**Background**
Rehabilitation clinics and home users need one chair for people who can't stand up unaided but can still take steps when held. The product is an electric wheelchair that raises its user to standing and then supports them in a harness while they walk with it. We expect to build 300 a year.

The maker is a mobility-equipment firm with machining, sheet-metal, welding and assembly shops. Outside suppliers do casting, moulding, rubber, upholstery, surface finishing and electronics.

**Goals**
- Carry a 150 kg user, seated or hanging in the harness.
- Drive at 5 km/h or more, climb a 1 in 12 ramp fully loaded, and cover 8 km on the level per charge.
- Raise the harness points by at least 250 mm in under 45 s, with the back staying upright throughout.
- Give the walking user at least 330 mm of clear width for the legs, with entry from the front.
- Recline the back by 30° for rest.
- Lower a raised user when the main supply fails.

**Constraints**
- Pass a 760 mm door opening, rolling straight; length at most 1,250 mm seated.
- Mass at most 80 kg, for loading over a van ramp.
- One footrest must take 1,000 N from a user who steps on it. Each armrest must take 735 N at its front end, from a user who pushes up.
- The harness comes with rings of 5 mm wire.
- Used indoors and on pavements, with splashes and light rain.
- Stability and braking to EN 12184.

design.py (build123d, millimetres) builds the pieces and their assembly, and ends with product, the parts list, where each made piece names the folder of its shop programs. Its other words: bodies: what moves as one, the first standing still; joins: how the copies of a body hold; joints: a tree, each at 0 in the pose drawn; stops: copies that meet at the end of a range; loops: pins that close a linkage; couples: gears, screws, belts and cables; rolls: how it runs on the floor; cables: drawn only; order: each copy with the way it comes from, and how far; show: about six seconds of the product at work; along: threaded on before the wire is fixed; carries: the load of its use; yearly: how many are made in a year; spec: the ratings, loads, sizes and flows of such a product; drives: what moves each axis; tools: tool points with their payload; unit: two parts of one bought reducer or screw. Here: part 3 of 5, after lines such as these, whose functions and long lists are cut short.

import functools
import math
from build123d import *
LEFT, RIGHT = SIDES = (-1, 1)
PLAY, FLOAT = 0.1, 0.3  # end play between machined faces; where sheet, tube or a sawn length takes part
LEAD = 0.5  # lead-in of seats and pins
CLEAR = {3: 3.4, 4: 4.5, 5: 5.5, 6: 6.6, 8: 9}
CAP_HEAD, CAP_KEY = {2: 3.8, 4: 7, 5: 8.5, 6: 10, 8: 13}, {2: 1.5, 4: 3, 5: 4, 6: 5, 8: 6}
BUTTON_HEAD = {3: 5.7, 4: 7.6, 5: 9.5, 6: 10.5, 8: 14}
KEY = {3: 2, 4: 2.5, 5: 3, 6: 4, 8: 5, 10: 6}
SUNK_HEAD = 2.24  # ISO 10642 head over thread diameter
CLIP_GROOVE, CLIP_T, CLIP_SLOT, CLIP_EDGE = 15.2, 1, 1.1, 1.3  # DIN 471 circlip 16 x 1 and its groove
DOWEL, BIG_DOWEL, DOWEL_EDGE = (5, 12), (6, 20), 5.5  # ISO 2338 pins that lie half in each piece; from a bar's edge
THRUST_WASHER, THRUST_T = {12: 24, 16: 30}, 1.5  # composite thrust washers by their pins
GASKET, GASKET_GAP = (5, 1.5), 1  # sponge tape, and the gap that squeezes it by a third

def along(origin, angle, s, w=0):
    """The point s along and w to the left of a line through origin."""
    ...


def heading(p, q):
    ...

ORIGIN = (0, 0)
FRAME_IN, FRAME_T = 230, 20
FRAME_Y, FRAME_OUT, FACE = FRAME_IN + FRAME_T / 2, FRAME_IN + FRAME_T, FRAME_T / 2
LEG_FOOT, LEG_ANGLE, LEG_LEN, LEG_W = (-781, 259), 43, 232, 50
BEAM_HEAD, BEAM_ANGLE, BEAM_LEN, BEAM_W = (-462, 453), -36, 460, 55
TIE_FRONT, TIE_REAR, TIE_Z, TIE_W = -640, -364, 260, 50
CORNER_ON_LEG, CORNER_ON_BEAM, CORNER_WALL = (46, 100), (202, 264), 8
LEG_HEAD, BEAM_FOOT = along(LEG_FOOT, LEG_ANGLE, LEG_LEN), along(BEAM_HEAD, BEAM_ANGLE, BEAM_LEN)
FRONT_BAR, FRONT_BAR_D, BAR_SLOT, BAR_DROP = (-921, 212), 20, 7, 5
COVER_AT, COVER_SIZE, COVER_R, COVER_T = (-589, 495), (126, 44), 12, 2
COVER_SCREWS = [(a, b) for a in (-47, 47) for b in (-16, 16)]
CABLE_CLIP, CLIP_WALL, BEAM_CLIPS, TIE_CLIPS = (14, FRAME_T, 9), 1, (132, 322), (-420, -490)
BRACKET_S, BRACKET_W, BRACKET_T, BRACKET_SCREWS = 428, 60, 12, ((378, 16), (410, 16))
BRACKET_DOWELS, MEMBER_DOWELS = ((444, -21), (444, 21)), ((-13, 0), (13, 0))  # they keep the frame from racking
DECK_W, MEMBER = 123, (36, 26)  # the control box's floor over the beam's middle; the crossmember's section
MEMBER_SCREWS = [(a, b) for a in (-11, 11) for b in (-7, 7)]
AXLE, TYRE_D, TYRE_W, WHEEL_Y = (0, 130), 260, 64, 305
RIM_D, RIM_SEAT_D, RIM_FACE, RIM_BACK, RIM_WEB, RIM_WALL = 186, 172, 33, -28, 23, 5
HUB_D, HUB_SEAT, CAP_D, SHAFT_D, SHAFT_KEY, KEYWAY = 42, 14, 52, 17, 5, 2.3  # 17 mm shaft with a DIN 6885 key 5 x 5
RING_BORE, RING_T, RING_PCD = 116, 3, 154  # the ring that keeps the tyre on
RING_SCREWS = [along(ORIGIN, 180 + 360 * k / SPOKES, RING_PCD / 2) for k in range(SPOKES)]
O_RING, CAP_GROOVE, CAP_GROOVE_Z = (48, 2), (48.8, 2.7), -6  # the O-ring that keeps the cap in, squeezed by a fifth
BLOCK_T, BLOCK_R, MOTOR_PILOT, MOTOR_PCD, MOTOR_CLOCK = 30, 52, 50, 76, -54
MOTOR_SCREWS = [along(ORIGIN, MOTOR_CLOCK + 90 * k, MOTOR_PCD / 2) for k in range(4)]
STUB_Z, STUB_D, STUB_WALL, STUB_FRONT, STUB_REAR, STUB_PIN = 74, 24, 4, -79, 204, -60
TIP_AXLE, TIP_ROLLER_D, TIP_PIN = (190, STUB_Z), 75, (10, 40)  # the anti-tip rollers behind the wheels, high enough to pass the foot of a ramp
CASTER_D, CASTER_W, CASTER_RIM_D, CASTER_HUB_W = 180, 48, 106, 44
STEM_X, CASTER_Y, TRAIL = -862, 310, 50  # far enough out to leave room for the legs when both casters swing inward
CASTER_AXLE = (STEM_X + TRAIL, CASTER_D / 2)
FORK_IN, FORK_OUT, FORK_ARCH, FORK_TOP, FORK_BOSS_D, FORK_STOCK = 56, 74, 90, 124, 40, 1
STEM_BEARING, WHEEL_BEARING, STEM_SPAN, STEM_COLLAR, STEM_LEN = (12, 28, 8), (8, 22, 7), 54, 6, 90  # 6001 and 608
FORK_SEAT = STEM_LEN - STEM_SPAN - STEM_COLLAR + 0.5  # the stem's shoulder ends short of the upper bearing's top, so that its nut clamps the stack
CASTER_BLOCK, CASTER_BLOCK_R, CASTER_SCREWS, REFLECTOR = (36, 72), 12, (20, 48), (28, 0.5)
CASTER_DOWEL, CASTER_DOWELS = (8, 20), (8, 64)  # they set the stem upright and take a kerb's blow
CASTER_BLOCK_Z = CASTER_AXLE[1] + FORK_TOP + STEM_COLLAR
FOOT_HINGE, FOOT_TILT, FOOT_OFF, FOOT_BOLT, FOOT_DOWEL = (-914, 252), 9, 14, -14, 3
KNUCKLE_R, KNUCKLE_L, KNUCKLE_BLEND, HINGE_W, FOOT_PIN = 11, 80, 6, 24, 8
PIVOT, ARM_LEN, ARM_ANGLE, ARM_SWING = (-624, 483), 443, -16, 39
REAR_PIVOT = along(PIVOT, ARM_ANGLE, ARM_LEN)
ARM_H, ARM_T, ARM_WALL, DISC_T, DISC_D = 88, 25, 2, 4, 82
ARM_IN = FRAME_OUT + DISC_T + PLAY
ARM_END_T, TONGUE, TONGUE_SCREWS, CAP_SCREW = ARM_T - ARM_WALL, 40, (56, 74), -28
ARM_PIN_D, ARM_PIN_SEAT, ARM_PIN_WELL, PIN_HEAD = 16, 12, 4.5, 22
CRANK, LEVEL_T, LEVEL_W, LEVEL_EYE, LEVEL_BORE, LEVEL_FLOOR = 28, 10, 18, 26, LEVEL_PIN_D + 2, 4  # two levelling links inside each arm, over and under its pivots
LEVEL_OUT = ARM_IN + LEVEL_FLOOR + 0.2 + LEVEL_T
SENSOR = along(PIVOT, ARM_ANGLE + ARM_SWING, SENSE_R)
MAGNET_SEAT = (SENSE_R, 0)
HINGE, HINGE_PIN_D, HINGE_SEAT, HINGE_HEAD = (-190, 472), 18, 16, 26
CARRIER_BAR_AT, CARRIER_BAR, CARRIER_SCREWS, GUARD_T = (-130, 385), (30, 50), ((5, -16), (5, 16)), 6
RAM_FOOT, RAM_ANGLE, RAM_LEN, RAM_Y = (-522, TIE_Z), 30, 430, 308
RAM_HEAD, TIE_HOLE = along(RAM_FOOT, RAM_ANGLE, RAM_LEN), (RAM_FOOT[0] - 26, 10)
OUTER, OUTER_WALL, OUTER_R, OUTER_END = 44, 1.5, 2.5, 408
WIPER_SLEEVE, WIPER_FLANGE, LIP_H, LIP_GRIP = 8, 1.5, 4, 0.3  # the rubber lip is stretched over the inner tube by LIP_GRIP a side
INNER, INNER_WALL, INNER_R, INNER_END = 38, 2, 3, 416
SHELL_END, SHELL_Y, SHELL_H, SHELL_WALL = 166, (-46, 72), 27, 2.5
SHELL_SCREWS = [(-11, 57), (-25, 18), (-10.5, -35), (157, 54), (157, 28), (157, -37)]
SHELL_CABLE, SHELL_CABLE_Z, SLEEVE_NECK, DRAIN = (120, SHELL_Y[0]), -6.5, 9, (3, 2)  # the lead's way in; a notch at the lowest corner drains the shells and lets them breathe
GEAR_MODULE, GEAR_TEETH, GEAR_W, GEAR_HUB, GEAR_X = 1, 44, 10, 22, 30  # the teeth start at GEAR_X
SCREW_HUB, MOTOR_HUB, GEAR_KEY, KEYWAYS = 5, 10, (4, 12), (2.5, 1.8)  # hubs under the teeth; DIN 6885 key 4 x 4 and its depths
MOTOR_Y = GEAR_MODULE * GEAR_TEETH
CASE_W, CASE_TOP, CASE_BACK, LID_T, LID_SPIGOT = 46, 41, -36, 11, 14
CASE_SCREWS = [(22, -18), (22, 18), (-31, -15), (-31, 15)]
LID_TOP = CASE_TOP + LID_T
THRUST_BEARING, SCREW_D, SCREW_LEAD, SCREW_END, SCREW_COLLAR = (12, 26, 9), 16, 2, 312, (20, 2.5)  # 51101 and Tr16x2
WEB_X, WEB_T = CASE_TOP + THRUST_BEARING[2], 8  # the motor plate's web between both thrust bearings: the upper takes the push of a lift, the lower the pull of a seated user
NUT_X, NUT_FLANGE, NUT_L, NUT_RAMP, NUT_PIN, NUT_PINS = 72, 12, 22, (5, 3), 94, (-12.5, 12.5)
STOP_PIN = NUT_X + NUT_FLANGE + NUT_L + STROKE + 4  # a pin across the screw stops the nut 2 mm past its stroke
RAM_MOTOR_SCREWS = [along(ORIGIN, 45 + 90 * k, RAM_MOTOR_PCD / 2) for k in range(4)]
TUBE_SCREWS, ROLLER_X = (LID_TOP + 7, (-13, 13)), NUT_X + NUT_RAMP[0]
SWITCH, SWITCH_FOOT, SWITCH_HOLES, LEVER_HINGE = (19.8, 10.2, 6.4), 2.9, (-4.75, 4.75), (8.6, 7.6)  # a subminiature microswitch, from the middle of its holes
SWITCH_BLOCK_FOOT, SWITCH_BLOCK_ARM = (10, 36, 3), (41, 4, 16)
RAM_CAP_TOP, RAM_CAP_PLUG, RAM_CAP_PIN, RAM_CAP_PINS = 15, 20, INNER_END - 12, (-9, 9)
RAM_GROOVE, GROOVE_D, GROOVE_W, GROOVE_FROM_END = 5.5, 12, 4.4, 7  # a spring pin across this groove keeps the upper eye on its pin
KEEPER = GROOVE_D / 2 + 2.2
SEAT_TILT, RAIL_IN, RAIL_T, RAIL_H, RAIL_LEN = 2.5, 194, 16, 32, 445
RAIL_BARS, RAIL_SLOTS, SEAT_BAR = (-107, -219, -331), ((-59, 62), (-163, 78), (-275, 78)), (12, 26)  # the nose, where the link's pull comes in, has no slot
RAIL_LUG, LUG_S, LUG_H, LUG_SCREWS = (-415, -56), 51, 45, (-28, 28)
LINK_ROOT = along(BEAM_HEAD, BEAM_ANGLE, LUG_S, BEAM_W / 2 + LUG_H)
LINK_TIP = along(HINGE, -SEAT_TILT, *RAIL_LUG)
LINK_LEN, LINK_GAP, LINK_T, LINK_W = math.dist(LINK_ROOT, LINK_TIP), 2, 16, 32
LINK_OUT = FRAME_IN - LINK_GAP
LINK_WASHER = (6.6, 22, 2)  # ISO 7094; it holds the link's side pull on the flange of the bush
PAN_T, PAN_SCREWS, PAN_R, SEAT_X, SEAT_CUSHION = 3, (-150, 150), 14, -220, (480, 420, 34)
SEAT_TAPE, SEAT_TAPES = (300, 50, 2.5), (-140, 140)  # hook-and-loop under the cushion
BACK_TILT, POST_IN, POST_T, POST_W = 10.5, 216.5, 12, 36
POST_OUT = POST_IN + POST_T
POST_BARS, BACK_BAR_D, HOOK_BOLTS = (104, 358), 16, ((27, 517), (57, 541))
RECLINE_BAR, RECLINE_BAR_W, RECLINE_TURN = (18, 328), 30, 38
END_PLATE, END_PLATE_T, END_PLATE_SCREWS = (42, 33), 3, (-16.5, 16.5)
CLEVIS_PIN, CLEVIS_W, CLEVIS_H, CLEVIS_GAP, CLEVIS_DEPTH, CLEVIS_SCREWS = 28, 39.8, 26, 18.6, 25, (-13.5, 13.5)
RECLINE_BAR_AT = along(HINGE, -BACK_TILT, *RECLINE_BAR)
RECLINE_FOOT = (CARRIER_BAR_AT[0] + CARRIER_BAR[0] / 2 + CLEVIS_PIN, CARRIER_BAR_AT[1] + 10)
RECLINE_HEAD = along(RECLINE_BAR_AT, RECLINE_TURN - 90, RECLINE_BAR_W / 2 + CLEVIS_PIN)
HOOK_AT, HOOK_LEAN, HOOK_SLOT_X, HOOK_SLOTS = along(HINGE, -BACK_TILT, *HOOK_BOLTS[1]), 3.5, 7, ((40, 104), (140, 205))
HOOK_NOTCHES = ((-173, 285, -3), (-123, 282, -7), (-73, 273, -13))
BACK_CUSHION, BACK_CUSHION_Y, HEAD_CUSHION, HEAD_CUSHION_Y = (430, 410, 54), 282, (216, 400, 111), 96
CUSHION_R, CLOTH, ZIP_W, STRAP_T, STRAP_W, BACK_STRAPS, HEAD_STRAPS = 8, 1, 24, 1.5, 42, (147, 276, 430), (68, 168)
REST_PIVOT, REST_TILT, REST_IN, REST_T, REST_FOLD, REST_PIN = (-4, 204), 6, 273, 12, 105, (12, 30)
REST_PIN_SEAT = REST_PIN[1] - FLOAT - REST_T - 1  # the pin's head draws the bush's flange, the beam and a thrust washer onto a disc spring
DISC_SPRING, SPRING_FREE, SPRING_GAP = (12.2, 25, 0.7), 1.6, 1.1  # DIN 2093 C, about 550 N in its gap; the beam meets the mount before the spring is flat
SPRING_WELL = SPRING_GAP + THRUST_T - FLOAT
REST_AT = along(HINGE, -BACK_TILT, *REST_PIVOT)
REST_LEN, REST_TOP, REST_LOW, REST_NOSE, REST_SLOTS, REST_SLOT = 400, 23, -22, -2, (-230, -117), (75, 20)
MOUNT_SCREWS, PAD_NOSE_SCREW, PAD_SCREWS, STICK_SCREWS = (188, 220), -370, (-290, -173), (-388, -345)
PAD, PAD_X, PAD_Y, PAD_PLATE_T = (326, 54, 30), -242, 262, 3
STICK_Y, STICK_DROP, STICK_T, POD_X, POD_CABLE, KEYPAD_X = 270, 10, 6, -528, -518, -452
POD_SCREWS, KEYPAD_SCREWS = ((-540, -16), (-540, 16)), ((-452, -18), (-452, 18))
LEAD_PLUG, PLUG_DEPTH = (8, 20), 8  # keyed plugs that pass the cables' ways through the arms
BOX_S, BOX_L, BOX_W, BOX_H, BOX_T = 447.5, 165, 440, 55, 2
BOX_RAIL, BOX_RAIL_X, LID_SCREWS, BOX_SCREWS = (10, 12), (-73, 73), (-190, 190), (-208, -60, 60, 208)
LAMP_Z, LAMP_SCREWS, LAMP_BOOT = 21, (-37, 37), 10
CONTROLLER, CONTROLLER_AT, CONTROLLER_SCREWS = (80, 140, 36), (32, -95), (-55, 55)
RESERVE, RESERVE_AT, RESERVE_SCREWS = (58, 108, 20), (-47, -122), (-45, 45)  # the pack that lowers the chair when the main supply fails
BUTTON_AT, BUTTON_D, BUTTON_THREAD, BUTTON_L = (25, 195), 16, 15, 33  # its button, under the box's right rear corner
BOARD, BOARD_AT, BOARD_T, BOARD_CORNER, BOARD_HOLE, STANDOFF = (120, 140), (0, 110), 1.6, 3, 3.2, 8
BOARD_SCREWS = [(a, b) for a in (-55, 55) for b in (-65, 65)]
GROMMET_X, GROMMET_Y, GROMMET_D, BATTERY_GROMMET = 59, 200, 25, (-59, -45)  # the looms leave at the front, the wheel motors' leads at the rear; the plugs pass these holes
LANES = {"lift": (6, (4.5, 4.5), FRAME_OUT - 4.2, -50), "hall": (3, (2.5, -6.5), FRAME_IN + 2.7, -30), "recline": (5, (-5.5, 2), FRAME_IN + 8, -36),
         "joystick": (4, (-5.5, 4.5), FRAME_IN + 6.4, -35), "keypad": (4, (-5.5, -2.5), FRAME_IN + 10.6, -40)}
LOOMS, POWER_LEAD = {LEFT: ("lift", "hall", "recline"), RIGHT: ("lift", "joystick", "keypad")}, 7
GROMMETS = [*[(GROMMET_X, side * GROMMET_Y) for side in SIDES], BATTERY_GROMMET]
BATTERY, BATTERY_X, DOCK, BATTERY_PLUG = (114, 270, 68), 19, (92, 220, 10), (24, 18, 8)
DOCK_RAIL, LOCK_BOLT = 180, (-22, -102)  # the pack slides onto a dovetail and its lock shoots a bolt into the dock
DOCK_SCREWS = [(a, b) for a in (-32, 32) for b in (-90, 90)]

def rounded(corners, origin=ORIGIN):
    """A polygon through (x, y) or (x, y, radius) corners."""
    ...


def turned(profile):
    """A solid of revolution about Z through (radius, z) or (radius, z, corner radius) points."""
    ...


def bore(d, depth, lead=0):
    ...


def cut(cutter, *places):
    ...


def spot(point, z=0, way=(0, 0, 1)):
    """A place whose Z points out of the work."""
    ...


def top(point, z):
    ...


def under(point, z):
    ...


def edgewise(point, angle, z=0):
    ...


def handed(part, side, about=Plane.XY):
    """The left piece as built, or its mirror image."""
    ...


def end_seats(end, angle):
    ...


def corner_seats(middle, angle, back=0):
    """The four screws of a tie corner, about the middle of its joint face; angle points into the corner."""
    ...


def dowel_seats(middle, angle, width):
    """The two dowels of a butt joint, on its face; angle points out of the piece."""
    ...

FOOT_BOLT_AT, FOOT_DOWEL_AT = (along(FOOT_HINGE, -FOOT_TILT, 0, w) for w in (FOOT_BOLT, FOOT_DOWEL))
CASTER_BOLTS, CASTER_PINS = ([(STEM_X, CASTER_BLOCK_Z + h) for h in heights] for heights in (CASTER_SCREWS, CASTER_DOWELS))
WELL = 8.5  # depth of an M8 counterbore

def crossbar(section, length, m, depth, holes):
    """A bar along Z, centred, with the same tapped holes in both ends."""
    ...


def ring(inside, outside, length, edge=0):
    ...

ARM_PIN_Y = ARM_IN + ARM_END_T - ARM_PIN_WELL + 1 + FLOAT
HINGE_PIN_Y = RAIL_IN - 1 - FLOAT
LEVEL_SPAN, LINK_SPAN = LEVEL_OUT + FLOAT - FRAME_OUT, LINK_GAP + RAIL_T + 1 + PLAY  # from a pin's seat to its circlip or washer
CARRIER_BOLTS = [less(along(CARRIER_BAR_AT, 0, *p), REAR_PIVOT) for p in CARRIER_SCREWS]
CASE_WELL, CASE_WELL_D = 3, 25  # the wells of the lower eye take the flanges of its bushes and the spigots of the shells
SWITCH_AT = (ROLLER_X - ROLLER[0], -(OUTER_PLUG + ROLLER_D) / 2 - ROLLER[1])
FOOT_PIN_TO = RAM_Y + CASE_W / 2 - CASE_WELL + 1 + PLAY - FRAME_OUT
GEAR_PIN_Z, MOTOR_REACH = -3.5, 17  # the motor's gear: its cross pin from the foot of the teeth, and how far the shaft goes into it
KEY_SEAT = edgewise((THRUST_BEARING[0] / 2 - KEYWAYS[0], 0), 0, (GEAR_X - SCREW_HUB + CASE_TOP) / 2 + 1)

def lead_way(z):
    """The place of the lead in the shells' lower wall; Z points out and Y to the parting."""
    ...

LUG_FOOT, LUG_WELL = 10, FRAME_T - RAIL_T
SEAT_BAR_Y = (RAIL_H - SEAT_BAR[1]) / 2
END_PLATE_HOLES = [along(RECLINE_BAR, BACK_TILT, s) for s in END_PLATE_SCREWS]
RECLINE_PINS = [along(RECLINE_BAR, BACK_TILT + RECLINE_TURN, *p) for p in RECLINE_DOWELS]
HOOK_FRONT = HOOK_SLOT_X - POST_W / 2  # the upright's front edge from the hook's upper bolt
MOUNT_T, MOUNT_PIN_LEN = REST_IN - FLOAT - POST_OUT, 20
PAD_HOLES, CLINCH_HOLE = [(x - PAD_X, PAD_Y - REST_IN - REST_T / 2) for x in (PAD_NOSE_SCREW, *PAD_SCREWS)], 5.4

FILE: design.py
# x, lowest z, highest z and half width of the joystick pod's sections, from the stick and the bracket's top
POD_ROWS = [(-96, 51, 59, 18), (-86, 42, 61, 31), (-66, 26, 57, 37), (-42, 8, 51, 40), (-18, -6, 50, 41), (4, -8, 56, 40), (24, -6, 48, 35), (36, 4, 32, 25), (39, 12, 24, 14)]


POD_SEAM, POD_SOCKET, SEAM = Location((0, 0, 30), (0, 14, 0)), spot((-56, 0), 6, (-0.7, 0, -0.7)), 0.7  # the joint of its halves; the width and depth of a case's seam


def pod_body(inset=0):
    with BuildPart() as part:
        for x, low, high, half in POD_ROWS:
            with BuildSketch(Plane.YZ.offset(x)):
                with Locations((0, (low + high) / 2)):
                    RectangleRounded(2 * (half - inset), high - low - 2 * inset, 0.42 * min(2 * half, high - low) - inset)
        loft()
    return part.part


def seam(length, width, r):
    """The groove between the halves of a case that has this section."""
    with BuildPart() as part:
        with BuildSketch():
            Rectangle(2 * length, 2 * width)
            RectangleRounded(length - 2 * SEAM, width - 2 * SEAM, r - SEAM, mode=Mode.SUBTRACT)
        extrude(amount=SEAM / 2, both=True)
    return part.part


def make_joystick_pod():
    with BuildPart() as groove:
        with Locations(POD_SEAM):
            Box(300, 100, SEAM)
        add(pod_body(SEAM), mode=Mode.SUBTRACT)
    with BuildPart() as part:
        add(pod_body())
        add(groove.part, mode=Mode.SUBTRACT)
        split(bisect_by=Plane.XY)
        with Locations(*[Location((x, y, 53 - (x + 50) * 0.25), (0, 14, 0)) for x, y in ((-46, -17), (-46, 0), (-46, 17), (-66, -12), (-66, 12))]):  # keys
            Cylinder(5.5, 5)
        with Locations(edgewise((-13, -38), -90, 16)):  # power button
            Cylinder(6, 8)
        cut(bore(20, 24), POD_SOCKET)  # three-pin charging socket, in its scoop
        cut(turned([(0, 0), (18, 0), (13, -13), (0, -13)]), POD_SOCKET)
        cut(bore(5, 16), under((-82, 0), 30))  # well of the nose's screw
        cut(bore(4, 9), *[under((x - POD_X, y), 0) for x, y in POD_SCREWS])
        cut(bore(LEAD_PLUG[0], PLUG_DEPTH), under((POD_CABLE - POD_X, 0), 0))
        cut(bore(30, 20), top(ORIGIN, 70))
    return part.part


def make_joystick():
    """The stick with its knob and bellows."""
    return turned([(0, 50), (15, 50), (15, 57), (10, 61), (16, 66), (10, 70), (17, 74), (10, 77), (18, 81), (7, 89), (7, 112, 4), (0, 112)])


def make_lift_keypad():
    with BuildPart() as part:
        with BuildSketch():
            RectangleRounded(48, 58, 14)
        extrude(amount=40, taper=-5)
        fillet(part.faces().sort_by(Axis.Z)[-1].edges(), 3)
        cut(seam(52, 62, 16), Pos(Z=23))
        with Locations((0, 0, 40)):
            with GridLocations(20, 24, 2, 2):
                Cylinder(6.5, 4)
        cut(bore(4, 9), *[under((x - KEYPAD_X, y), 0) for x, y in KEYPAD_SCREWS])
        cut(bore(LEAD_PLUG[0], PLUG_DEPTH), under(ORIGIN, 0))
    return part.part


def make_lead_plug():
    """Its socket's mouth is z = 0."""
    r, end = LEAD_PLUG[0] / 2, LEAD_PLUG[1] - PLUG_DEPTH
    return turned([(0, -PLUG_DEPTH), (r - LEAD, -PLUG_DEPTH), (r, LEAD - PLUG_DEPTH), (r, end - 4), (r - 1, end), (0, end)])


# Control box

BEND_R = BOX_T
WALL_CORNER, LID_W, LID_H = BEND_R - GASKET_GAP, BOX_W + 2 * (GASKET[0] - BOX_T), BOX_H + 2
BOX_RAIL_Z = BOX_H - BOX_T - BOX_RAIL[1] / 2
BASE_L, BASE_H = BOX_L - 2 * (BOX_T + GASKET_GAP), BOX_H - BOX_T - GASKET_GAP
FLOOR_HOLES = [
    *[((BRACKET_S - BOX_S, y), CLEAR[5]) for y in BOX_SCREWS],
    *[((CONTROLLER_AT[0], CONTROLLER_AT[1] + y), CLEAR[4]) for y in CONTROLLER_SCREWS],
    *[(along(RESERVE_AT, 90, y), CLEAR[4]) for y in RESERVE_SCREWS],
    (BUTTON_AT, BUTTON_D + 0.2),
    *[(along(BOARD_AT, 0, *p), 4.2) for p in BOARD_SCREWS],
    *[(p, GROMMET_D) for p in (*GROMMETS, *((-GROMMET_X, side * GROMMET_Y) for side in SIDES))],
]
WALL_HOLES = [*[((x, BOX_RAIL_Z), CLEAR[4]) for x in BOX_RAIL_X], *[((x, LAMP_Z), CLEAR[4]) for x in LAMP_SCREWS], ((0, LAMP_Z), LAMP_BOOT)]
ROOF_HOLES = [*[((x, y), CLEAR[4]) for x in BOX_RAIL_X for y in LID_SCREWS], *[((BATTERY_X + x, y), CLEAR[4]) for x, y in DOCK_SCREWS]]


def channel(width, height, t=BOX_T, r=BEND_R):
    """The section of a sheet bent to a U that stands on y = 0."""
    w = width / 2
    return rounded([(-w, height), (-w, 0, r + t), (w, 0, r + t), (w, height), (w - t, height), (w - t, t, r), (t - w, t, r), (t - w, height)])


def make_box_base():
    with BuildPart() as part:
        extrude(Plane.YZ * channel(BOX_W, BASE_H), BASE_L / 2, both=True)
        fillet(part.edges().filter_by(Axis.Y).group_by(Axis.Z)[-1], WALL_CORNER)
        for p, d in FLOOR_HOLES:
            cut(bore(d, BOX_T), under(p, 0))
        for (x, z), d in WALL_HOLES:
            cut(bore(d, BOX_W), edgewise((x, BOX_W / 2), 90, z))
    return part.part


def make_box_lid():
    """Its top is z = 0."""
    with BuildPart() as part:
        extrude(Plane.XZ * Rot(Z=180) * channel(BOX_L, LID_H), LID_W / 2, both=True)
        for p, d in ROOF_HOLES:
            cut(bore(d, BOX_T), top(p, 0))
    return part.part


def make_lid_gasket():
    """Tape along all four edges of the lid's inside; the lid's top is z = 0."""
    (width, t), depth = GASKET, LID_H - BOX_T
    with BuildPart() as part:
        extrude(Plane.XZ * Pos(0, -BOX_T) * Rot(Z=180) * channel(BOX_L - 2 * BOX_T, depth, t, BEND_R - t), LID_W / 2, both=True)
        Box(BOX_L, LID_W - 2 * width, 2 * (LID_H - width), mode=Mode.SUBTRACT)
    return part.part


def make_box_rail():
    with BuildPart() as part:
        add(crossbar(BOX_RAIL, BOX_W - 2 * BOX_T, 4, 10, [ORIGIN]))
        cut(bore(4, BOX_RAIL[1]), *[edgewise((0, BOX_RAIL[1] / 2), 90, z) for z in LID_SCREWS])
    return part.part


def make_lift_board():
    with BuildPart() as part:
        with BuildSketch():
            RectangleRounded(*BOARD, BOARD_CORNER)
            with Locations(*BOARD_SCREWS):
                Circle(BOARD_HOLE / 2, mode=Mode.SUBTRACT)
        extrude(amount=BOARD_T)
    return part.part


def make_walking_controller():
    """A finned base under a plastic top, with its keyed sockets."""
    length, width, height = CONTROLLER
    with BuildPart() as part:
        with BuildSketch():
            RectangleRounded(length, width, 6)
        extrude(amount=height)
        chamfer(part.faces().sort_by(Axis.Z)[-1].edges(), 3)
        with Locations((0, 0, 3)):
            with GridLocations(length, 8, 2, 15):
                Box(8, 4, 10, mode=Mode.SUBTRACT)
        with Locations(*[(x, s * width / 2, 20) for x in (-22, 0, 22) for s in SIDES]):
            Box(18, 14, 14)
        with Locations((-length / 2, 45, 20)):
            Box(14, 18, 14)
        cut(bore(4, 8), *[under((0, y), 0) for y in CONTROLLER_SCREWS])
    return part.part


def make_reserve_pack():
    """Seven 14500 cells and their protection board in a case."""
    with BuildPart() as part:
        with BuildSketch():
            RectangleRounded(*RESERVE[:2], 5)
        extrude(amount=RESERVE[2])
        fillet(part.faces().sort_by(Axis.Z)[-1].edges(), 2)
        cut(bore(4, 8), *[under((0, y), 0) for y in RESERVE_SCREWS])
    return part.part


def make_lowering_button():
    """Its head's underside is z = 0."""
    r, back = BUTTON_D / 2, 7 - BUTTON_L
    with BuildPart() as part:
        add(turned([(0, 5), (6, 5, 1), (6, 2), (r + 1, 2, 1), (r + 1, 0), (r, 0), (r, -BUTTON_THREAD), (r - 1, -BUTTON_THREAD), (r - 1, back), (0, back)]))
        with Locations(*[(x, 0, back) for x in (-4, 0, 4)]):
            Box(0.5, 2.8, 2 * (BUTTON_L + back))
    return part.part


def make_button_nut():
    with BuildPart() as part:
        add(hexagon(BUTTON_D + 2, 3))
        cut(bore(BUTTON_D, 3), top(ORIGIN, 3))
    return part.part


def dovetail(length, play=0):
    """The dock's rail, from its left end."""
    with BuildPart() as part:
        extrude(Plane.XZ.offset(DOCK_RAIL / 2 + play) * rounded([(-15 - play, 0), (15 + play, 0), (21 + play, 6 + play), (-21 - play, 6 + play)]), length, dir=(0, 1, 0))
    return part.part


def make_battery_dock():
    with BuildPart() as part:
        with BuildSketch():
            RectangleRounded(*DOCK[:2], 10)
        extrude(amount=DOCK[2])
        with Locations((0, 0, DOCK[2])):
            add(dovetail(DOCK_RAIL))
        cut(bore(8.2, 7), top(LOCK_BOLT, DOCK[2]))
        cut(bore(4, 8), *[under(p, 0) for p in DOCK_SCREWS])
        cut(make_battery_plug(), DOCK_SOCKET)
    return part.part


DOCK_SOCKET = Pos(-DOCK[0] / 2, -80, DOCK[2] / 2)


def make_battery_plug():
    """Goes into the dock's front from outside, last of all; its socket's mouth is x = 0."""
    length, width, height = BATTERY_PLUG
    with BuildPart() as part:
        with BuildSketch(Plane.YZ.offset(PLUG_DEPTH)):
            RectangleRounded(width, height, 2)
        extrude(amount=-length)
    return part.part


def make_battery():
    """The pack in its rounded case, with the key lock and the release catch on its left end."""
    length, width, height = BATTERY
    with BuildPart() as part:
        for z, inset, r in ((0, 10, 18), (8, 2, 24), (22, 0, 26), (46, 2, 26), (60, 8, 24), (height, 20, 18)):
            with BuildSketch(Plane.XY.offset(z)):
                RectangleRounded(length - 2 * inset, width - 2 * inset, r)
        loft()
        cut(seam(length - 4, width - 4, 26), Pos(Z=46))
        add(dovetail(width, 0.1), mode=Mode.SUBTRACT)
        with Locations(LOCK_BOLT):
            Cylinder(4, 12)
        with Locations(edgewise((-22, -width / 2), -90, 20)):
            Cylinder(9, 7)
            Box(2, 9, 8, mode=Mode.SUBTRACT)
        with Locations((26, 1 - width / 2, 18)):
            Box(16, 10, 22)
    return part.part


def make_lamp_housing():
    with BuildPart() as part:
        with BuildSketch():
            SlotOverall(92, 28)
        extrude(amount=4)
        with BuildSketch(Plane.XY.offset(4)):
            SlotOverall(62, 20)
        extrude(amount=3)
        with BuildSketch():  # the lead's boot shuts the hole in the box's wall
            Circle(LAMP_BOOT / 2 - 0.1)
        extrude(amount=-2 * BOX_T)
        cut(bore(CLEAR[4], 4), *[top((x, 0), 4) for x in LAMP_SCREWS])
    return part.part


def make_lamp_lens():
    with BuildPart() as part:
        with BuildSketch(Plane.XY.offset(7)):
            SlotOverall(52, 9)
        extrude(amount=3)
        fillet(part.faces().sort_by(Axis.Z)[-1].edges(), 2)
    return part.part


# Standard parts. They are drawn at their nominal sizes: bushes, spring pins and dowels without the oversize by which they grip

def socket(part, z, key, depth):
    with BuildPart() as sunk:
        add(part)
        with BuildSketch(Plane.XY.offset(z)):
            RegularPolygon(key / 2, 6, major_radius=False)
        extrude(amount=-depth, mode=Mode.SUBTRACT)
    return sunk.part


def shank(d, length):
    return [(0, -length), (d / 2 - 0.1 * d, -length), (d / 2, 0.1 * d - length)]


@functools.cache
def make_cap_screw(m, length):
    r = CAP_HEAD[m] / 2
    return socket(turned([*shank(m, length), (m / 2, 0), (r, 0), (r, 0.9 * m), (r - 0.1 * m, m), (0, m)]), m, CAP_KEY[m], 0.55 * m)


@functools.cache
def make_button_screw(m, length):
    r, k = BUTTON_HEAD[m] / 2, 0.55 * m
    return socket(turned([*shank(m, length), (m / 2, 0), (r, 0), (r, 0.15 * k), (0.88 * r, 0.45 * k), (0.45 * r, k), (0, k)]), k, KEY[m], 0.6 * k)


@functools.cache
def make_sunk_screw(m, length):
    r = SUNK_HEAD * m / 2
    return socket(turned([*shank(m, length), (m / 2, m / 2 - r), (r, 0), (0, 0)]), 0, KEY[m], 0.4 * m)


def make_tapping_screw(d, length):
    r, k = 0.95 * d, 0.83 * d
    return turned([(0, -length), (0.1 * d, -length), (d / 2, 0.8 * d - length), (d / 2, 0), (r, 0), (r, 0.55 * k), (0.65 * r, k), (0, k)])


SHOULDER = {10: (8, 13, 16, 7), 12: (10, 16, 18, 8)}  # ISO 7379: thread, its length, head diameter and height


@functools.cache
def make_shoulder_screw(d, length):
    m, thread, head, k = SHOULDER[d]
    r = d / 2 - 0.015
    return socket(turned([*shank(m, thread), (m / 2, 0), (r, 0), (r, length), (head / 2, length), (head / 2, length + k - 0.6), (head / 2 - 0.6, length + k), (0, length + k)]), length + k, d / 2, 0.6 * k)


def hexagon(flats, height):
    with BuildPart() as part:
        with BuildSketch():
            RegularPolygon(flats / 2, 6, major_radius=False)
        extrude(amount=height)
    return part.part


def make_hex_bolt(m, length):
    with BuildPart() as part:
        add(hexagon(13, 5.3))
        add(turned([*shank(m, length), (m / 2, 0), (0, 0)]))
    return part.part


@functools.cache
def make_lock_nut(m):
    flats, body, height = {4: (7, 3.2, 5), 8: (13, 6.8, 9.2), 10: (16, 8.4, 11.4), 12: (18, 10.8, 14.4)}[m]
    with BuildPart() as part:
        add(hexagon(flats, body))
        add(turned([(0, body), (0.47 * flats, body), (0.4 * flats, height), (0, height)]))
        cut(bore(m, height), top(ORIGIN, height))
    return part.part


def make_dowel(d, length):
    return turned([(0, 0), (0.4 * d, 0), (d / 2, 0.1 * d), (d / 2, length - 0.1 * d), (0.4 * d, length), (0, length)])


def make_spring_pin(d, length):
    with BuildPart() as part:
        add(ring(0.6 * d, d, length, 0.1 * d))
        Box(d, 0.1 * d, 3 * length, align=(Align.MIN, Align.CENTER, Align.CENTER), mode=Mode.SUBTRACT)
    return part.part


def make_circlip():
    inner, across = CLIP_GROOVE / 2, 3.6
    with BuildPart() as part:
        with BuildSketch():
            with Locations((0, 0.45)):
                Circle(inner + 1.75)
            with Locations((-across, -5), (across, -5)):
                Rectangle(3.6, 9, align=(Align.CENTER, Align.MAX))
            Circle(inner + 3.7, mode=Mode.INTERSECT)
            Circle(inner, mode=Mode.SUBTRACT)
            Rectangle(3.6, 14, align=(Align.CENTER, Align.MAX), mode=Mode.SUBTRACT)
            with Locations((-across, -8.7), (across, -8.7)):
                Circle(0.85, mode=Mode.SUBTRACT)
        extrude(amount=CLIP_T)
    return part.part


def make_o_ring(size):
    with BuildPart() as part:
        Torus(sum(size) / 2, size[1] / 2)
    return part.part


def make_disc_spring():
    """Drawn at its free height, and so into the washer that it presses."""
    inner, outer, t = DISC_SPRING
    return turned([(inner / 2, SPRING_FREE - t), (outer / 2, 0), (outer / 2, t), (inner / 2, SPRING_FREE)])


def make_thrust_washer(d):
    return ring(d + 0.2, THRUST_WASHER[d], THRUST_T)


def make_clinch_nut():
    return turned([(2, -0.9), (CLINCH_HOLE / 2, -0.9), (CLINCH_HOLE / 2, 0), (3.95, 0), (3.95, 2), (2, 2)])


PENNY = (6.4, 18, 1.6)  # ISO 7093 washer
BUSH_FLANGE = {10: 18, 12: 20, 16: 24, 18: 26}


@functools.cache
def make_bush(d, length):
    """A flanged composite bush; the flange's underside is z = 0."""
    r = d / 2
    return turned([(r, 1 - length), (r + 0.8, 1 - length), (r + 1, 1.6 - length), (r + 1, 0), (BUSH_FLANGE[d] / 2, 0), (BUSH_FLANGE[d] / 2, 1), (r + 0.5, 1), (r, 0.5)])


def make_plain_bush(d, length):
    return ring(d, d + 2, length, 0.3)


def make_inner_ring(size):
    return ring(size[0], size[0] + 0.32 * (size[1] - size[0]), size[2])


def make_outer_ring(size):
    inner, r, w = size[0] / 2 + 0.16 * (size[1] - size[0]) + 0.05, size[1] / 2, size[2]
    return turned([(inner, 0.3), (r - 2, 0.3), (r - 2, 0), (r - 0.3, 0), (r, 0.3), (r, w - 0.3), (r - 0.3, w), (r - 2, w), (r - 2, w - 0.3), (inner, w - 0.3)])


def make_housing_washer():
    """The thrust bearing's fixed race, which centres itself in a loose seat."""
    return ring(THRUST_BEARING[0] + 1, THRUST_BEARING[1], 2.5)


def make_shaft_washer():
    """The turning race; the caged balls are drawn with it as a ring."""
    inner, outer, height = THRUST_BEARING[0] / 2, THRUST_BEARING[1] / 2 - 0.1, THRUST_BEARING[2]
    return turned([(inner, height - 2.5), (7.5, height - 2.5), (7.5, 2.5, 1.5), (11.5, 2.5, 1.5), (11.5, height - 2.5), (outer, height - 2.5), (outer, height), (inner, height)])


def make_star_knob():
    with BuildPart() as part:
        with BuildSketch(Plane.XY.offset(10)) as star:
            Circle(16)
            with PolarLocations(17, 6):
                Circle(6, mode=Mode.SUBTRACT)
            fillet(star.vertices(), 1.5)
        extrude(amount=11)
        add(turned([*shank(6, 30), (3, 0), (6, 0), (6, 10), (0, 10)]))
    return part.part


def make_grommet(lanes=((POWER_LEAD, ORIGIN),)):
    """It is slit to its holes, each of which grips one cable; the slits are left out."""
    r, rim = GROMMET_D / 2, GROMMET_D / 2 + 2.5
    with BuildPart() as part:
        add(turned([(0, -2), (rim, -2), (rim, 0), (r, 0), (r, BOX_T), (rim, BOX_T), (rim, BOX_T + 2), (0, BOX_T + 2)]))
        for d, at, *_ in lanes:
            cut(bore(d, BOX_T + 4), under(at, -2))
    return part.part


def make_loom_grommet(side):
    return handed(make_grommet([LANES[name] for name in LOOMS[side]]), -side, Plane.XZ)


def make_disc(d, length):
    with BuildPart() as part:
        Cylinder(d / 2, length, align=(Align.CENTER, Align.CENTER, Align.MIN))
    return part.part


# Where the copies stand. Lists run from the left side to the right.

def lay(point, y, angle=0):
    """A plate's place in a side plane; its +Z points to the chair's left."""
    return Pos(point[0], y, point[1]) * Rot(90, 0, 0) * Rot(0, 0, angle)


def outward(point, side, y, angle=0):
    """A place on a side plane whose Z points away from the chair."""
    return lay(point, side * y, angle) * (Rot(180, 0, 0) if side == RIGHT else Location())


def inward(point, side, y):
    return outward(point, side, y) * Rot(180, 0, 0)


def flat(point, y, angle):
    """A place for what lies across the chair: x along the angle, y to the right, z square to both."""
    return Pos(point[0], y, point[1]) * Rot(0, -angle, 0)


def each(place):
    """The places of both sides; place(side) gives one or a list."""
    return [p for side in SIDES for found in [place(side)] for p in (found if isinstance(found, list) else [found])]


def within(frame, spots):
    return [frame * p for p in spots]


def mid(point, side, angle=0):
    return lay(point, side * FRAME_Y, angle)


def doweled(side, *joints):
    """The dowels of a side frame's butt joints; each joint is its middle, the way out of the bar, and its width."""
    return [mid(ORIGIN, side) * seat * Pos(Z=-DOWEL[1] / 2) for joint in joints for seat in dowel_seats(*joint)]


def on_beam(s, w):
    return along(BEAM_HEAD, BEAM_ANGLE, s, w)


def on_back(u, v):
    return along(HINGE, -BACK_TILT, u, v)


def on_seat(x, y):
    return along(HINGE, -SEAT_TILT, x, y)


def on_rest(x, y):
    return along(REST_AT, -REST_TILT, x, y)


def wheel(side):
    return outward(AXLE, side, WHEEL_Y)


def gearbox(side):
    return outward(AXLE, side, FRAME_Y - BLOCK_T / 2) * Rot(Z=0 if side == LEFT else -2 * MOTOR_CLOCK)


def caster(side):
    return lay(CASTER_AXLE, side * CASTER_Y)


def stem(side, z):
    return Pos(STEM_X, side * CASTER_Y, z)


def foot(side):
    return flat(FOOT_HINGE, side * (FRAME_IN - FOOT_OFF), -FOOT_TILT)


def arm_ends(side):
    return [outward(PIVOT, side, ARM_IN, ARM_ANGLE), outward(REAR_PIVOT, side, ARM_IN, ARM_ANGLE + 180)]


def ram(side):
    return lay(RAM_FOOT, side * RAM_Y, RAM_ANGLE)


def up_ram(side, x, y=0):
    """A place in a lift actuator whose Z runs along the screw and whose X points to the motor."""
    return ram(side) * Location(Plane(origin=(x, y, 0), x_dir=(0, 1, 0), z_dir=(1, 0, 0)))


def under_tube(side):
    """The outer tube's underside; Z points away from it."""
    return ram(side) * Location(Plane(origin=(0, -OUTER / 2, 0), x_dir=(1, 0, 0), z_dir=(0, -1, 0)))


def thrust_bearings(side):
    return [up_ram(side, WEB_X + WEB_T), up_ram(side, WEB_X) * FLIP]


def ram_cap(side):
    return outward(RAM_HEAD, -side, -RAM_Y, RAM_ANGLE)


def link_pins(side):
    return [outward(LINK_ROOT, side, LINK_OUT), inward(LINK_TIP, side, LINK_OUT - LINK_T)]


def hook(side):
    return lay(HOOK_AT, side * (POST_IN - POST_T / 2))


def in_rest(side, x, y):
    """A place in the middle of an armrest's beam whose Z points up."""
    return flat(on_rest(x, y), side * (REST_IN + REST_T / 2), -REST_TILT)


def panels(cushion, size):
    return [cushion * Pos(Y=side * (size[1] - CLOTH) / 2) * Rot(X=90) for side in SIDES]


def lamp(side):
    return outward(on_beam(BOX_S, DECK_W + LAMP_Z), side, BOX_W / 2, BEAM_ANGLE)


PIVOTS = (PIVOT, REAR_PIVOT)
LEVELS = {name: [(x, z + h) for x, z in PIVOTS] for name, h in (("upper", CRANK), ("lower", -CRANK))}
CRANKS = [p for ends in LEVELS.values() for p in ends]
STEM_TOP = CASTER_BLOCK_Z - STEM_COLLAR
BOX = flat(on_beam(BOX_S, DECK_W), 0, BEAM_ANGLE)
ROOF = BOX * Pos(Z=BOX_H)
SEAT = flat(on_seat(SEAT_X, RAIL_H / 2), 0, -SEAT_TILT)
CUSHION = SEAT * Pos(Z=PAN_T + SEAT_TAPE[2])
BACK = flat(on_back(CLOTH - POST_W / 2, BACK_CUSHION_Y), 0, 90 - BACK_TILT)
HEAD = flat(along(HOOK_AT, HOOK_LEAN, HOOK_FRONT + CLOTH, HEAD_CUSHION_Y), 0, 90 + HOOK_LEAN)
STICK = flat(on_rest(0, REST_NOSE - STICK_DROP), STICK_Y, -REST_TILT)
CLEVISES = [lay((CARRIER_BAR_AT[0] + CARRIER_BAR[0] / 2, RECLINE_FOOT[1]), 0), lay(along(RECLINE_BAR_AT, RECLINE_TURN - 90, RECLINE_BAR_W / 2), 0, RECLINE_TURN - 90)]
RECLINE_ANGLE = heading(RECLINE_FOOT, RECLINE_HEAD)
HALF_TOOTH, FLIP = Rot(Z=180 / GEAR_TEETH), Rot(180, 0, 0)
CORNER_MIDDLES = along(LEG_FOOT, LEG_ANGLE, sum(CORNER_ON_LEG) / 2, -LEG_W / 2), on_beam(sum(CORNER_ON_BEAM) / 2, -BEAM_W / 2)

PLACES = {
    "Left front plate": [mid(LEG_FOOT, LEFT)],
    "Right front plate": [mid(LEG_FOOT, RIGHT)],
    "Front leg": each(lambda s: mid(LEG_FOOT, s, LEG_ANGLE)),
    "Left apex plate": [mid(PIVOT, LEFT)],
    "Right apex plate": [mid(PIVOT, RIGHT)],
    "Apex cover": each(lambda s: lay(COVER_AT, s * (FRAME_IN + COVER_T / 2))),
    "Rear beam": each(lambda s: mid(BEAM_HEAD, s, BEAM_ANGLE)),
    "Tie bar": each(lambda s: outward((TIE_FRONT, TIE_Z), s, FRAME_Y)),
    "Front corner": each(lambda s: mid((TIE_FRONT, TIE_Z), s)),
    "Rear corner": each(lambda s: mid((TIE_REAR, TIE_Z), s)),
    "Motor block": each(lambda s: mid(AXLE, s)),
    "Anti-tip stub": each(lambda s: Pos(STUB_FRONT, s * FRAME_Y, STUB_Z) * Rot(0, 90, 0)),
    "Tray bracket": each(lambda s: lay(on_beam(BRACKET_S, 0), s * (FRAME_IN - BRACKET_T / 2), BEAM_ANGLE)),
    "Crossmember": [lay(on_beam(BRACKET_S, DECK_W - MEMBER[1] / 2), 0, BEAM_ANGLE)],
    "Front bar": [lay(FRONT_BAR, 0)],
    "Star knob": each(lambda s: outward(FRONT_BAR, s, FRAME_OUT)),
    "Leg screw": each(lambda s: within(mid(ORIGIN, s), end_seats(LEG_FOOT, LEG_ANGLE + 180) + end_seats(LEG_HEAD, LEG_ANGLE))),
    "Beam screw": each(lambda s: within(mid(ORIGIN, s), end_seats(BEAM_HEAD, BEAM_ANGLE + 180))),
    "Beam foot screw": each(lambda s: within(mid(ORIGIN, s), end_seats(BEAM_FOOT, BEAM_ANGLE))),
    "Leg dowel": each(lambda s: doweled(s, (LEG_FOOT, LEG_ANGLE + 180, LEG_W), (LEG_HEAD, LEG_ANGLE, LEG_W), (CORNER_MIDDLES[0], LEG_ANGLE - 90, TIE_W))),
    "Tie dowel": each(lambda s: doweled(s, ((TIE_FRONT, TIE_Z), 180, TIE_W), ((TIE_REAR, TIE_Z), 0, TIE_W))),
    "Beam dowel": each(lambda s: doweled(s, (BEAM_HEAD, BEAM_ANGLE + 180, BEAM_W), (BEAM_FOOT, BEAM_ANGLE, BEAM_W))),
    "Lug dowel": each(lambda s: mid(BEAM_HEAD, s, BEAM_ANGLE) * edgewise((LUG_S, (BEAM_W - DOWEL[1]) / 2), 90)),
    "Bracket dowel": each(lambda s: [inward(on_beam(*p), s, FRAME_IN + BIG_DOWEL[1] / 2) for p in BRACKET_DOWELS]),
    "Member dowel": each(lambda s: [outward(on_beam(BRACKET_S + a, DECK_W - MEMBER[1] / 2 + b), s, FRAME_IN - BRACKET_T - BIG_DOWEL[1] / 2) for a, b in MEMBER_DOWELS]),
    "Tie screw": each(lambda s: within(mid(ORIGIN, s), corner_seats((TIE_FRONT, TIE_Z), 180, CORNER_WALL) + corner_seats((TIE_REAR, TIE_Z), 0, CORNER_WALL))),
    "Corner screw": each(lambda s: within(mid(ORIGIN, s), corner_seats(CORNER_MIDDLES[0], LEG_ANGLE - 90, CORNER_WALL) + corner_seats(CORNER_MIDDLES[1], BEAM_ANGLE - 90, CORNER_WALL))),
    "Cover screw": each(lambda s: [inward(along(COVER_AT, 0, *p), s, FRAME_IN) for p in COVER_SCREWS]),
    "Hall switch": [inward(SENSOR, LEFT, FRAME_OUT)],
    "Cable clip": each(lambda s: [flat(on_beam(at, -BEAM_W / 2), s * FRAME_Y, BEAM_ANGLE + 180) for at in BEAM_CLIPS]),
    "Tie bar clip": each(lambda s: [flat((x, TIE_Z + TIE_W / 2), s * FRAME_Y, 0) for x in TIE_CLIPS]),
    "Stub pin": each(lambda s: outward((STUB_PIN, STUB_Z), s, FRAME_Y - BLOCK_T / 2)),
    "Anti-tip roller": each(lambda s: outward(TIP_AXLE, s, FRAME_Y + STUB_D / 2 + PLAY)),
    "Roller pin": each(lambda s: outward(TIP_AXLE, s, FRAME_Y - STUB_D / 2)),
    "Roller nut": each(lambda s: inward(TIP_AXLE, s, FRAME_Y - STUB_D / 2)),
    "Bracket screw": each(lambda s: [inward(on_beam(*p), s, FRAME_IN - BRACKET_T) for p in BRACKET_SCREWS]),
    "Member screw": each(lambda s: [outward(on_beam(BRACKET_S + a, DECK_W - MEMBER[1] / 2 + b), s, FRAME_IN) for a, b in MEMBER_SCREWS]),

    "Gearmotor case": each(gearbox),
    "Gearmotor brake": each(gearbox),
    "Brake lever": each(lambda s: outward(AXLE, s, FRAME_Y - BLOCK_T / 2, 12 if s == LEFT else 192)),
    "Gearmotor shaft": each(lambda s: outward(AXLE, s, FRAME_Y - BLOCK_T / 2)),
    "Gearmotor screw": each(lambda s: [outward(along(AXLE, 0, *p), s, FRAME_Y + BLOCK_T / 2) for p in MOTOR_SCREWS]),
    "Rear rim": each(wheel),
    "Rear tyre": each(wheel),
    "Tyre ring": each(lambda s: wheel(s) * Pos(Z=RIM_BACK - RING_T)),
    "Ring screw": each(lambda s: [wheel(s) * under(p, RIM_BACK - RING_T) for p in RING_SCREWS]),
    "Wheel washer": each(lambda s: wheel(s) * Pos(Z=HUB_SEAT)),
    "Wheel nut": each(lambda s: wheel(s) * Pos(Z=HUB_SEAT + 2.5)),
    "Hub cap": each(lambda s: wheel(s) * Pos(Z=RIM_FACE + 1)),

    "Cap O-ring": each(lambda s: wheel(s) * Pos(Z=RIM_FACE + 1 + CAP_GROOVE_Z)),

    "Caster block": each(lambda s: stem(s, CASTER_BLOCK_Z) * Rot(Z=0 if s == LEFT else 180)),
    "Block screw": each(lambda s: [inward(p, s, FRAME_IN + WELL) for p in CASTER_BOLTS]),
    "Block dowel": each(lambda s: [inward(p, s, FRAME_OUT + CASTER_DOWEL[1] / 2) for p in CASTER_PINS]),
    "Reflector": each(lambda s: stem(s, CASTER_BLOCK_Z + 44) * Rot(X=0 if s == LEFT else 180)),
    "Block cap": each(lambda s: stem(s, CASTER_BLOCK_Z + CASTER_BLOCK[1])),
    "Caster fork": each(caster),
    "Stem bearing inner ring": each(lambda s: [stem(s, CASTER_BLOCK_Z + h) for h in (0, STEM_SPAN - STEM_BEARING[2])]),
    "Stem bearing outer ring": each(lambda s: [stem(s, CASTER_BLOCK_Z + h) for h in (0, STEM_SPAN - STEM_BEARING[2])]),
    "Stem spacer": each(lambda s: stem(s, CASTER_BLOCK_Z + STEM_BEARING[2])),
    "Stem collar": each(lambda s: stem(s, STEM_TOP)),
    "Caster stem": each(lambda s: stem(s, STEM_TOP - FORK_SEAT + STEM_LEN) * FLIP),
    "Stem nut": each(lambda s: stem(s, CASTER_BLOCK_Z + STEM_SPAN)),
    "Caster hub": each(caster),
    "Caster tyre": each(caster),
    "Caster bearing inner ring": each(lambda s: [caster(s) * Pos(Z=z) for z in (-CASTER_HUB_W / 2, CASTER_HUB_W / 2 - WHEEL_BEARING[2])]),
    "Caster bearing outer ring": each(lambda s: [caster(s) * Pos(Z=z) for z in (-CASTER_HUB_W / 2, CASTER_HUB_W / 2 - WHEEL_BEARING[2])]),
    "Hub spacer": each(lambda s: caster(s) * Pos(Z=WHEEL_BEARING[2] - CASTER_HUB_W / 2)),
    "Axle spacer": each(lambda s: [caster(s) * Pos(Z=z) for z in (-FORK_IN / 2, CASTER_HUB_W / 2)]),
    "Caster axle": each(lambda s: outward(CASTER_AXLE, s, CASTER_Y + FORK_OUT / 2)),
    "Axle nut": each(lambda s: inward(CASTER_AXLE, s, CASTER_Y - FORK_OUT / 2)),

    "Left footplate": [foot(LEFT)],
    "Right footplate": [foot(RIGHT)],
    "Foot hinge": each(lambda s: foot(s) * Location(Plane(origin=(0, 0, 0), x_dir=(0, -s, 0), z_dir=(-s, 0, 0)))),
    "Foot pin": each(lambda s: foot(s) * edgewise((-KNUCKLE_L / 2, 0), 0)),
    "Foot washer": each(lambda s: [foot(s) * edgewise(along(ORIGIN, a, HINGE_W / 2), a) for a in (0, 180)]),
    "Foot dowel": each(lambda s: outward(FOOT_DOWEL_AT, s, FRAME_IN - 5)),
    "Foot screw": each(lambda s: outward(FOOT_BOLT_AT, s, FRAME_OUT - WELL)),

    "Arm tube": each(lambda s: outward(PIVOT, s, ARM_IN + ARM_T / 2, ARM_ANGLE)),
    "Arm end": each(arm_ends),
    "Arm cap": each(lambda s: [p * Pos(Z=ARM_END_T) for p in arm_ends(s)]),
    "Arm cap screw": each(lambda s: [p * top((CAP_SCREW, 0), ARM_T) for p in arm_ends(s)]),
    "Tongue screw": each(lambda s: [p * under((x, 0), 0) for p in arm_ends(s) for x in TONGUE_SCREWS]),
    "Arm bush": each(lambda s: [p * Pos(Z=ARM_END_T - ARM_PIN_WELL) for p in arm_ends(s)]),
    "Magnet": [arm_ends(LEFT)[0] * Pos(*MAGNET_SEAT)],
    "Thrust disc": each(lambda s: [lay(p, s * (FRAME_OUT + DISC_T / 2)) for p in PIVOTS]),
    "Arm pin": each(lambda s: [outward(p, s, ARM_PIN_Y) for p in PIVOTS]),
    "Arm pin screw": each(lambda s: [inward(PIVOT, s, FRAME_IN + COVER_T), inward(REAR_PIVOT, s, FRAME_IN)]),
    "Level link": each(lambda s: [outward(along(front, ARM_ANGLE, ARM_LEN / 2), s, LEVEL_OUT - LEVEL_T / 2, ARM_ANGLE) for front, _ in LEVELS.values()]),
    "Level bush": each(lambda s: [outward(p, s, LEVEL_OUT - LEVEL_T) for p in CRANKS]),
    "Level pin": each(lambda s: [outward(p, s, FRAME_OUT) for p in CRANKS]),
    "Level circlip": each(lambda s: [outward(p, s, FRAME_OUT + LEVEL_SPAN + CLIP_SLOT - CLIP_T, 90) for p in CRANKS]),

    "Left carrier plate": [mid(REAR_PIVOT, LEFT)],
    "Right carrier plate": [mid(REAR_PIVOT, RIGHT)],
    "Carrier guard": each(lambda s: lay(REAR_PIVOT, s * (FRAME_OUT + GUARD_T / 2))),
    "Carrier bar": [lay(CARRIER_BAR_AT, 0)],
    "Carrier screw": each(lambda s: [outward(along(REAR_PIVOT, 0, *p), s, FRAME_OUT + GUARD_T) for p in CARRIER_BOLTS]),
    "Hinge pin": each(lambda s: inward(HINGE, s, HINGE_PIN_Y)),
    "Hinge screw": each(lambda s: outward(HINGE, s, FRAME_OUT)),
    "Hinge spacer": each(lambda s: outward(HINGE, s, RAIL_IN + RAIL_T + FLOAT)),

    "Ram foot pin": each(lambda s: outward(RAM_FOOT, s, FRAME_OUT)),
    "Foot pin screw": each(lambda s: inward(RAM_FOOT, s, FRAME_IN)),
    "Ram washer": each(lambda s: outward(RAM_FOOT, s, FRAME_OUT + FOOT_PIN_TO)),
    "Ram washer screw": each(lambda s: outward(RAM_FOOT, s, FRAME_OUT + FOOT_PIN_TO + PENNY[2])),
    "Ram head pin": each(lambda s: outward(RAM_HEAD, s, FRAME_OUT)),
    "Head pin screw": each(lambda s: inward(RAM_HEAD, s, FRAME_IN)),
    "Gear case": each(ram),
    "Case bush": each(lambda s: within(ram(s), [top(ORIGIN, CASE_W / 2 - CASE_WELL), under(ORIGIN, CASE_WELL - CASE_W / 2)])),
    "Thrust bearing race": each(thrust_bearings),
    "Thrust bearing washer": each(thrust_bearings),
    "Motor plate": each(lambda s: up_ram(s, CASE_TOP)),
    "Case screw": each(lambda s: [up_ram(s, CASE_TOP) * top(p, LID_T - 4.5) for p in CASE_SCREWS]),
    "Screw bush": each(lambda s: up_ram(s, WEB_X)),
    "Lead screw": each(lambda s: up_ram(s, 0)),
    "Stop pin": each(lambda s: up_ram(s, STOP_PIN) * edgewise((-12, 0), 0)),
    "Lead nut": each(ram),
    "Screw gear": each(lambda s: up_ram(s, GEAR_X)),
    "Gear key": each(lambda s: up_ram(s, 0) * KEY_SEAT),
    "Screw nut": each(lambda s: up_ram(s, GEAR_X - SCREW_HUB) * FLIP),
    "Spur gear": each(lambda s: up_ram(s, GEAR_X, MOTOR_Y) * HALF_TOOTH),
    "Gear pin": each(lambda s: up_ram(s, GEAR_X, MOTOR_Y) * HALF_TOOTH * edgewise((-10, 0), 0, GEAR_PIN_Z)),
    "Ram motor": each(lambda s: up_ram(s, LID_TOP, MOTOR_Y) * FLIP),
    "Ram motor shaft": each(lambda s: up_ram(s, LID_TOP, MOTOR_Y) * HALF_TOOTH * FLIP),
    "Ram motor screw": each(lambda s: [up_ram(s, CASE_TOP, MOTOR_Y) * under(p, 4.5) for p in RAM_MOTOR_SCREWS]),
    "Outer tube": each(ram),
    "Tube screw": each(lambda s: [under_tube(s) * Pos(TUBE_SCREWS[0], y, SWITCH_BLOCK_FOOT[2]) for y in TUBE_SCREWS[1]]),
    "Tube wiper": each(lambda s: up_ram(s, OUTER_END)),
    "Wiper lip": each(lambda s: up_ram(s, OUTER_END + WIPER_FLANGE)),
    "Inner tube": each(ram),
    "Nut pin": each(lambda s: [ram(s) * way((NUT_PIN, y), z) for y in NUT_PINS for way, z in ((top, 1), (under, -1))]),
    "Ram cap": each(ram_cap),
    "Cap pin": each(lambda s: [ram(s) * edgewise((RAM_CAP_PIN, y), 90 * y, z) for y in (-1, 1) for z in RAM_CAP_PINS]),
    "Cap bush": each(lambda s: ram_cap(s) * Pos(Z=INNER / 2)),
    "Keeper pin": each(lambda s: ram(s) * edgewise((RAM_LEN + KEEPER, -15), 90, -s * RAM_GROOVE)),
    "Ram shell top": each(ram),
    "Ram shell base": each(ram),
    "Shell screw": each(lambda s: [ram(s) * top(p, 2.5) for p in SHELL_SCREWS]),
    "Shell gasket": each(lambda s: ram(s) * Pos(Z=-GASKET_GAP)),
    "Mouth tape": each(ram),
    "Eye O-ring": each(lambda s: [ram(s) * Pos(Z=k * (CASE_W / 2 + SHELL_H - SHELL_WALL) / 2) for k in SIDES]),
    "Lead sleeve": each(lambda s: ram(s) * lead_way(SHELL_CABLE_Z)),
    "Switch block": each(under_tube),
    "End switch": each(lambda s: ram(s) * Pos(*SWITCH_AT)),
    "Switch screw": each(lambda s: [ram(s) * top((SWITCH_AT[0] + x, SWITCH_AT[1]), SWITCH[2] / 2) for x in SWITCH_HOLES]),

    "Left seat rail": [lay(HINGE, LEFT * (RAIL_IN + RAIL_T / 2), -SEAT_TILT)],
    "Right seat rail": [lay(HINGE, RIGHT * (RAIL_IN + RAIL_T / 2), -SEAT_TILT)],
    "Rail bush": each(lambda s: inward(HINGE, s, RAIL_IN)),
    "Nose bush": each(lambda s: inward(LINK_TIP, s, RAIL_IN)),
    "Seat bar": [lay(on_seat(x, SEAT_BAR_Y), 0, -SEAT_TILT) for x in RAIL_BARS],
    "Rail screw": each(lambda s: [outward(on_seat(x, 0), s, RAIL_IN + RAIL_T) for x in RAIL_BARS]),
    "Seat pan": [SEAT],
    "Pan screw": [SEAT * top((x - SEAT_X, y), PAN_T) for x in RAIL_BARS for y in PAN_SCREWS],
    "Seat tape": [SEAT * Pos(0, y, PAN_T) for y in SEAT_TAPES],
    "Seat foam": [CUSHION],
    "Seat cover": [CUSHION],
    "Seat panel": panels(CUSHION, SEAT_CUSHION),
    "Seat zip": [CUSHION],
    "Seat link": each(lambda s: lay(LINK_ROOT, s * (LINK_OUT - LINK_T / 2), heading(LINK_ROOT, LINK_TIP))),
    "Link pin": each(link_pins),
    "Link thrust washer": each(link_pins),
    "Link washer": each(lambda s: [p * Pos(Z=LINK_SPAN) for p in link_pins(s)]),
    "Link screw": each(lambda s: [p * Pos(Z=LINK_SPAN + LINK_WASHER[2]) for p in link_pins(s)]),
    "Seat lug": each(lambda s: lay(on_beam(LUG_S, BEAM_W / 2), s * FRAME_Y, BEAM_ANGLE) * Rot(Y=0 if s == LEFT else 180)),
    "Lug bush": each(lambda s: outward(LINK_ROOT, s, FRAME_OUT - LUG_WELL)),
    "Lug screw": each(lambda s: [mid(BEAM_HEAD, s, BEAM_ANGLE) * edgewise((LUG_S + x, BEAM_W / 2 + LUG_FOOT), 90) for x in LUG_SCREWS]),

    "Left back post": [lay(HINGE, LEFT * (POST_IN + POST_T / 2), -BACK_TILT)],
    "Right back post": [lay(HINGE, RIGHT * (POST_IN + POST_T / 2), -BACK_TILT)],
    "Post bush": each(lambda s: outward(HINGE, s, POST_OUT)),
    "Back bar": [lay(on_back(0, v), 0) for v in POST_BARS],
    "Post screw": each(lambda s: [outward(on_back(0, v), s, POST_OUT) for v in POST_BARS]),
    "Hook arm": each(hook),
    "Hook keeper": each(lambda s: [hook(s) * Location((x, y), a) for x, y, a in HOOK_NOTCHES]),
    "Hook screw": each(lambda s: outward(on_back(*HOOK_BOLTS[0]), s, POST_OUT)),
    "Head bar": [lay(HOOK_AT, 0)],
    "Head bar screw": each(lambda s: outward(HOOK_AT, s, POST_OUT)),
    "Recline bar": [lay(RECLINE_BAR_AT, 0, RECLINE_TURN)],
    "Recline bar screw": each(lambda s: outward(RECLINE_BAR_AT, s, POST_OUT)),
    "Recline dowel": each(lambda s: [outward(on_back(*p), s, POST_IN - BIG_DOWEL[1] / 2) for p in RECLINE_PINS]),
    "End plate": each(lambda s: lay(RECLINE_BAR_AT, s * (POST_OUT + END_PLATE_T / 2))),
    "End plate screw": each(lambda s: [outward(on_back(*p), s, POST_OUT + END_PLATE_T) for p in END_PLATE_HOLES]),
    "Clevis": CLEVISES,
    "Lower clevis screw": [CLEVISES[0] * edgewise((-CARRIER_BAR[0], 0), 180, z) for z in CLEVIS_SCREWS],
    "Upper clevis screw": [CLEVISES[1] * edgewise((-RECLINE_BAR_W, 0), 180, z) for z in CLEVIS_SCREWS],
    "Clevis pin": [p * top((CLEVIS_PIN, 0), CLEVIS_W / 2 - 40) for p in CLEVISES],
    "Clevis nut": [p * under((CLEVIS_PIN, 0), CLEVIS_W / 2 - 40) for p in CLEVISES],
    "Recline actuator case": [lay(RECLINE_FOOT, 0, RECLINE_ANGLE)],
    "Recline actuator rod": [lay(RECLINE_HEAD, 0, RECLINE_ANGLE + 180)],
    "Back foam": [BACK],
    "Back cover": [BACK],
    "Back panel": panels(BACK, BACK_CUSHION),
    "Back zip": [BACK],
    "Back strap": [flat(on_back(-POST_W / 2, v), 0, -BACK_TILT) for v in BACK_STRAPS],
    "Head foam": [HEAD],
    "Head cover": [HEAD],
    "Head panel": panels(HEAD, HEAD_CUSHION),
    "Head zip": [HEAD],
    "Head strap": [flat(along(HOOK_AT, HOOK_LEAN, HOOK_FRONT, v), 0, HOOK_LEAN) for v in HEAD_STRAPS],

    "Left armrest mount": [lay(REST_AT, LEFT * POST_OUT, -REST_TILT)],
    "Right armrest mount": [lay(REST_AT, RIGHT * POST_OUT, -REST_TILT)],
    "Mount screw": each(lambda s: [inward(on_back(0, v), s, POST_IN + MOUNT_PIN_LEN) for v in MOUNT_SCREWS]),
    "Armrest beam": each(lambda s: lay(REST_AT, s * (REST_IN + REST_T / 2), -REST_TILT)),
    "Armrest bush": each(lambda s: outward(REST_AT, s, REST_IN + REST_T)),
    "Armrest pin": each(lambda s: outward(REST_AT, s, POST_OUT + MOUNT_T - REST_PIN_SEAT)),
    "Armrest washer": each(lambda s: outward(REST_AT, s, POST_OUT + MOUNT_T - SPRING_WELL)),
    "Armrest thrust washer": each(lambda s: outward(REST_AT, s, REST_IN - THRUST_T)),
    "Pad plate": each(lambda s: flat(on_rest(PAD_X, REST_TOP + PAD_PLATE_T / 2), s * PAD_Y, -REST_TILT) * Rot(X=0 if s == LEFT else 180)),
    "Pad nut": each(lambda s: [in_rest(s, x, REST_TOP + PAD_PLATE_T) for x in (PAD_NOSE_SCREW, *PAD_SCREWS)]),
    "Pad screw": each(lambda s: [in_rest(s, x, REST_LOW) * FLIP for x in PAD_SCREWS]),
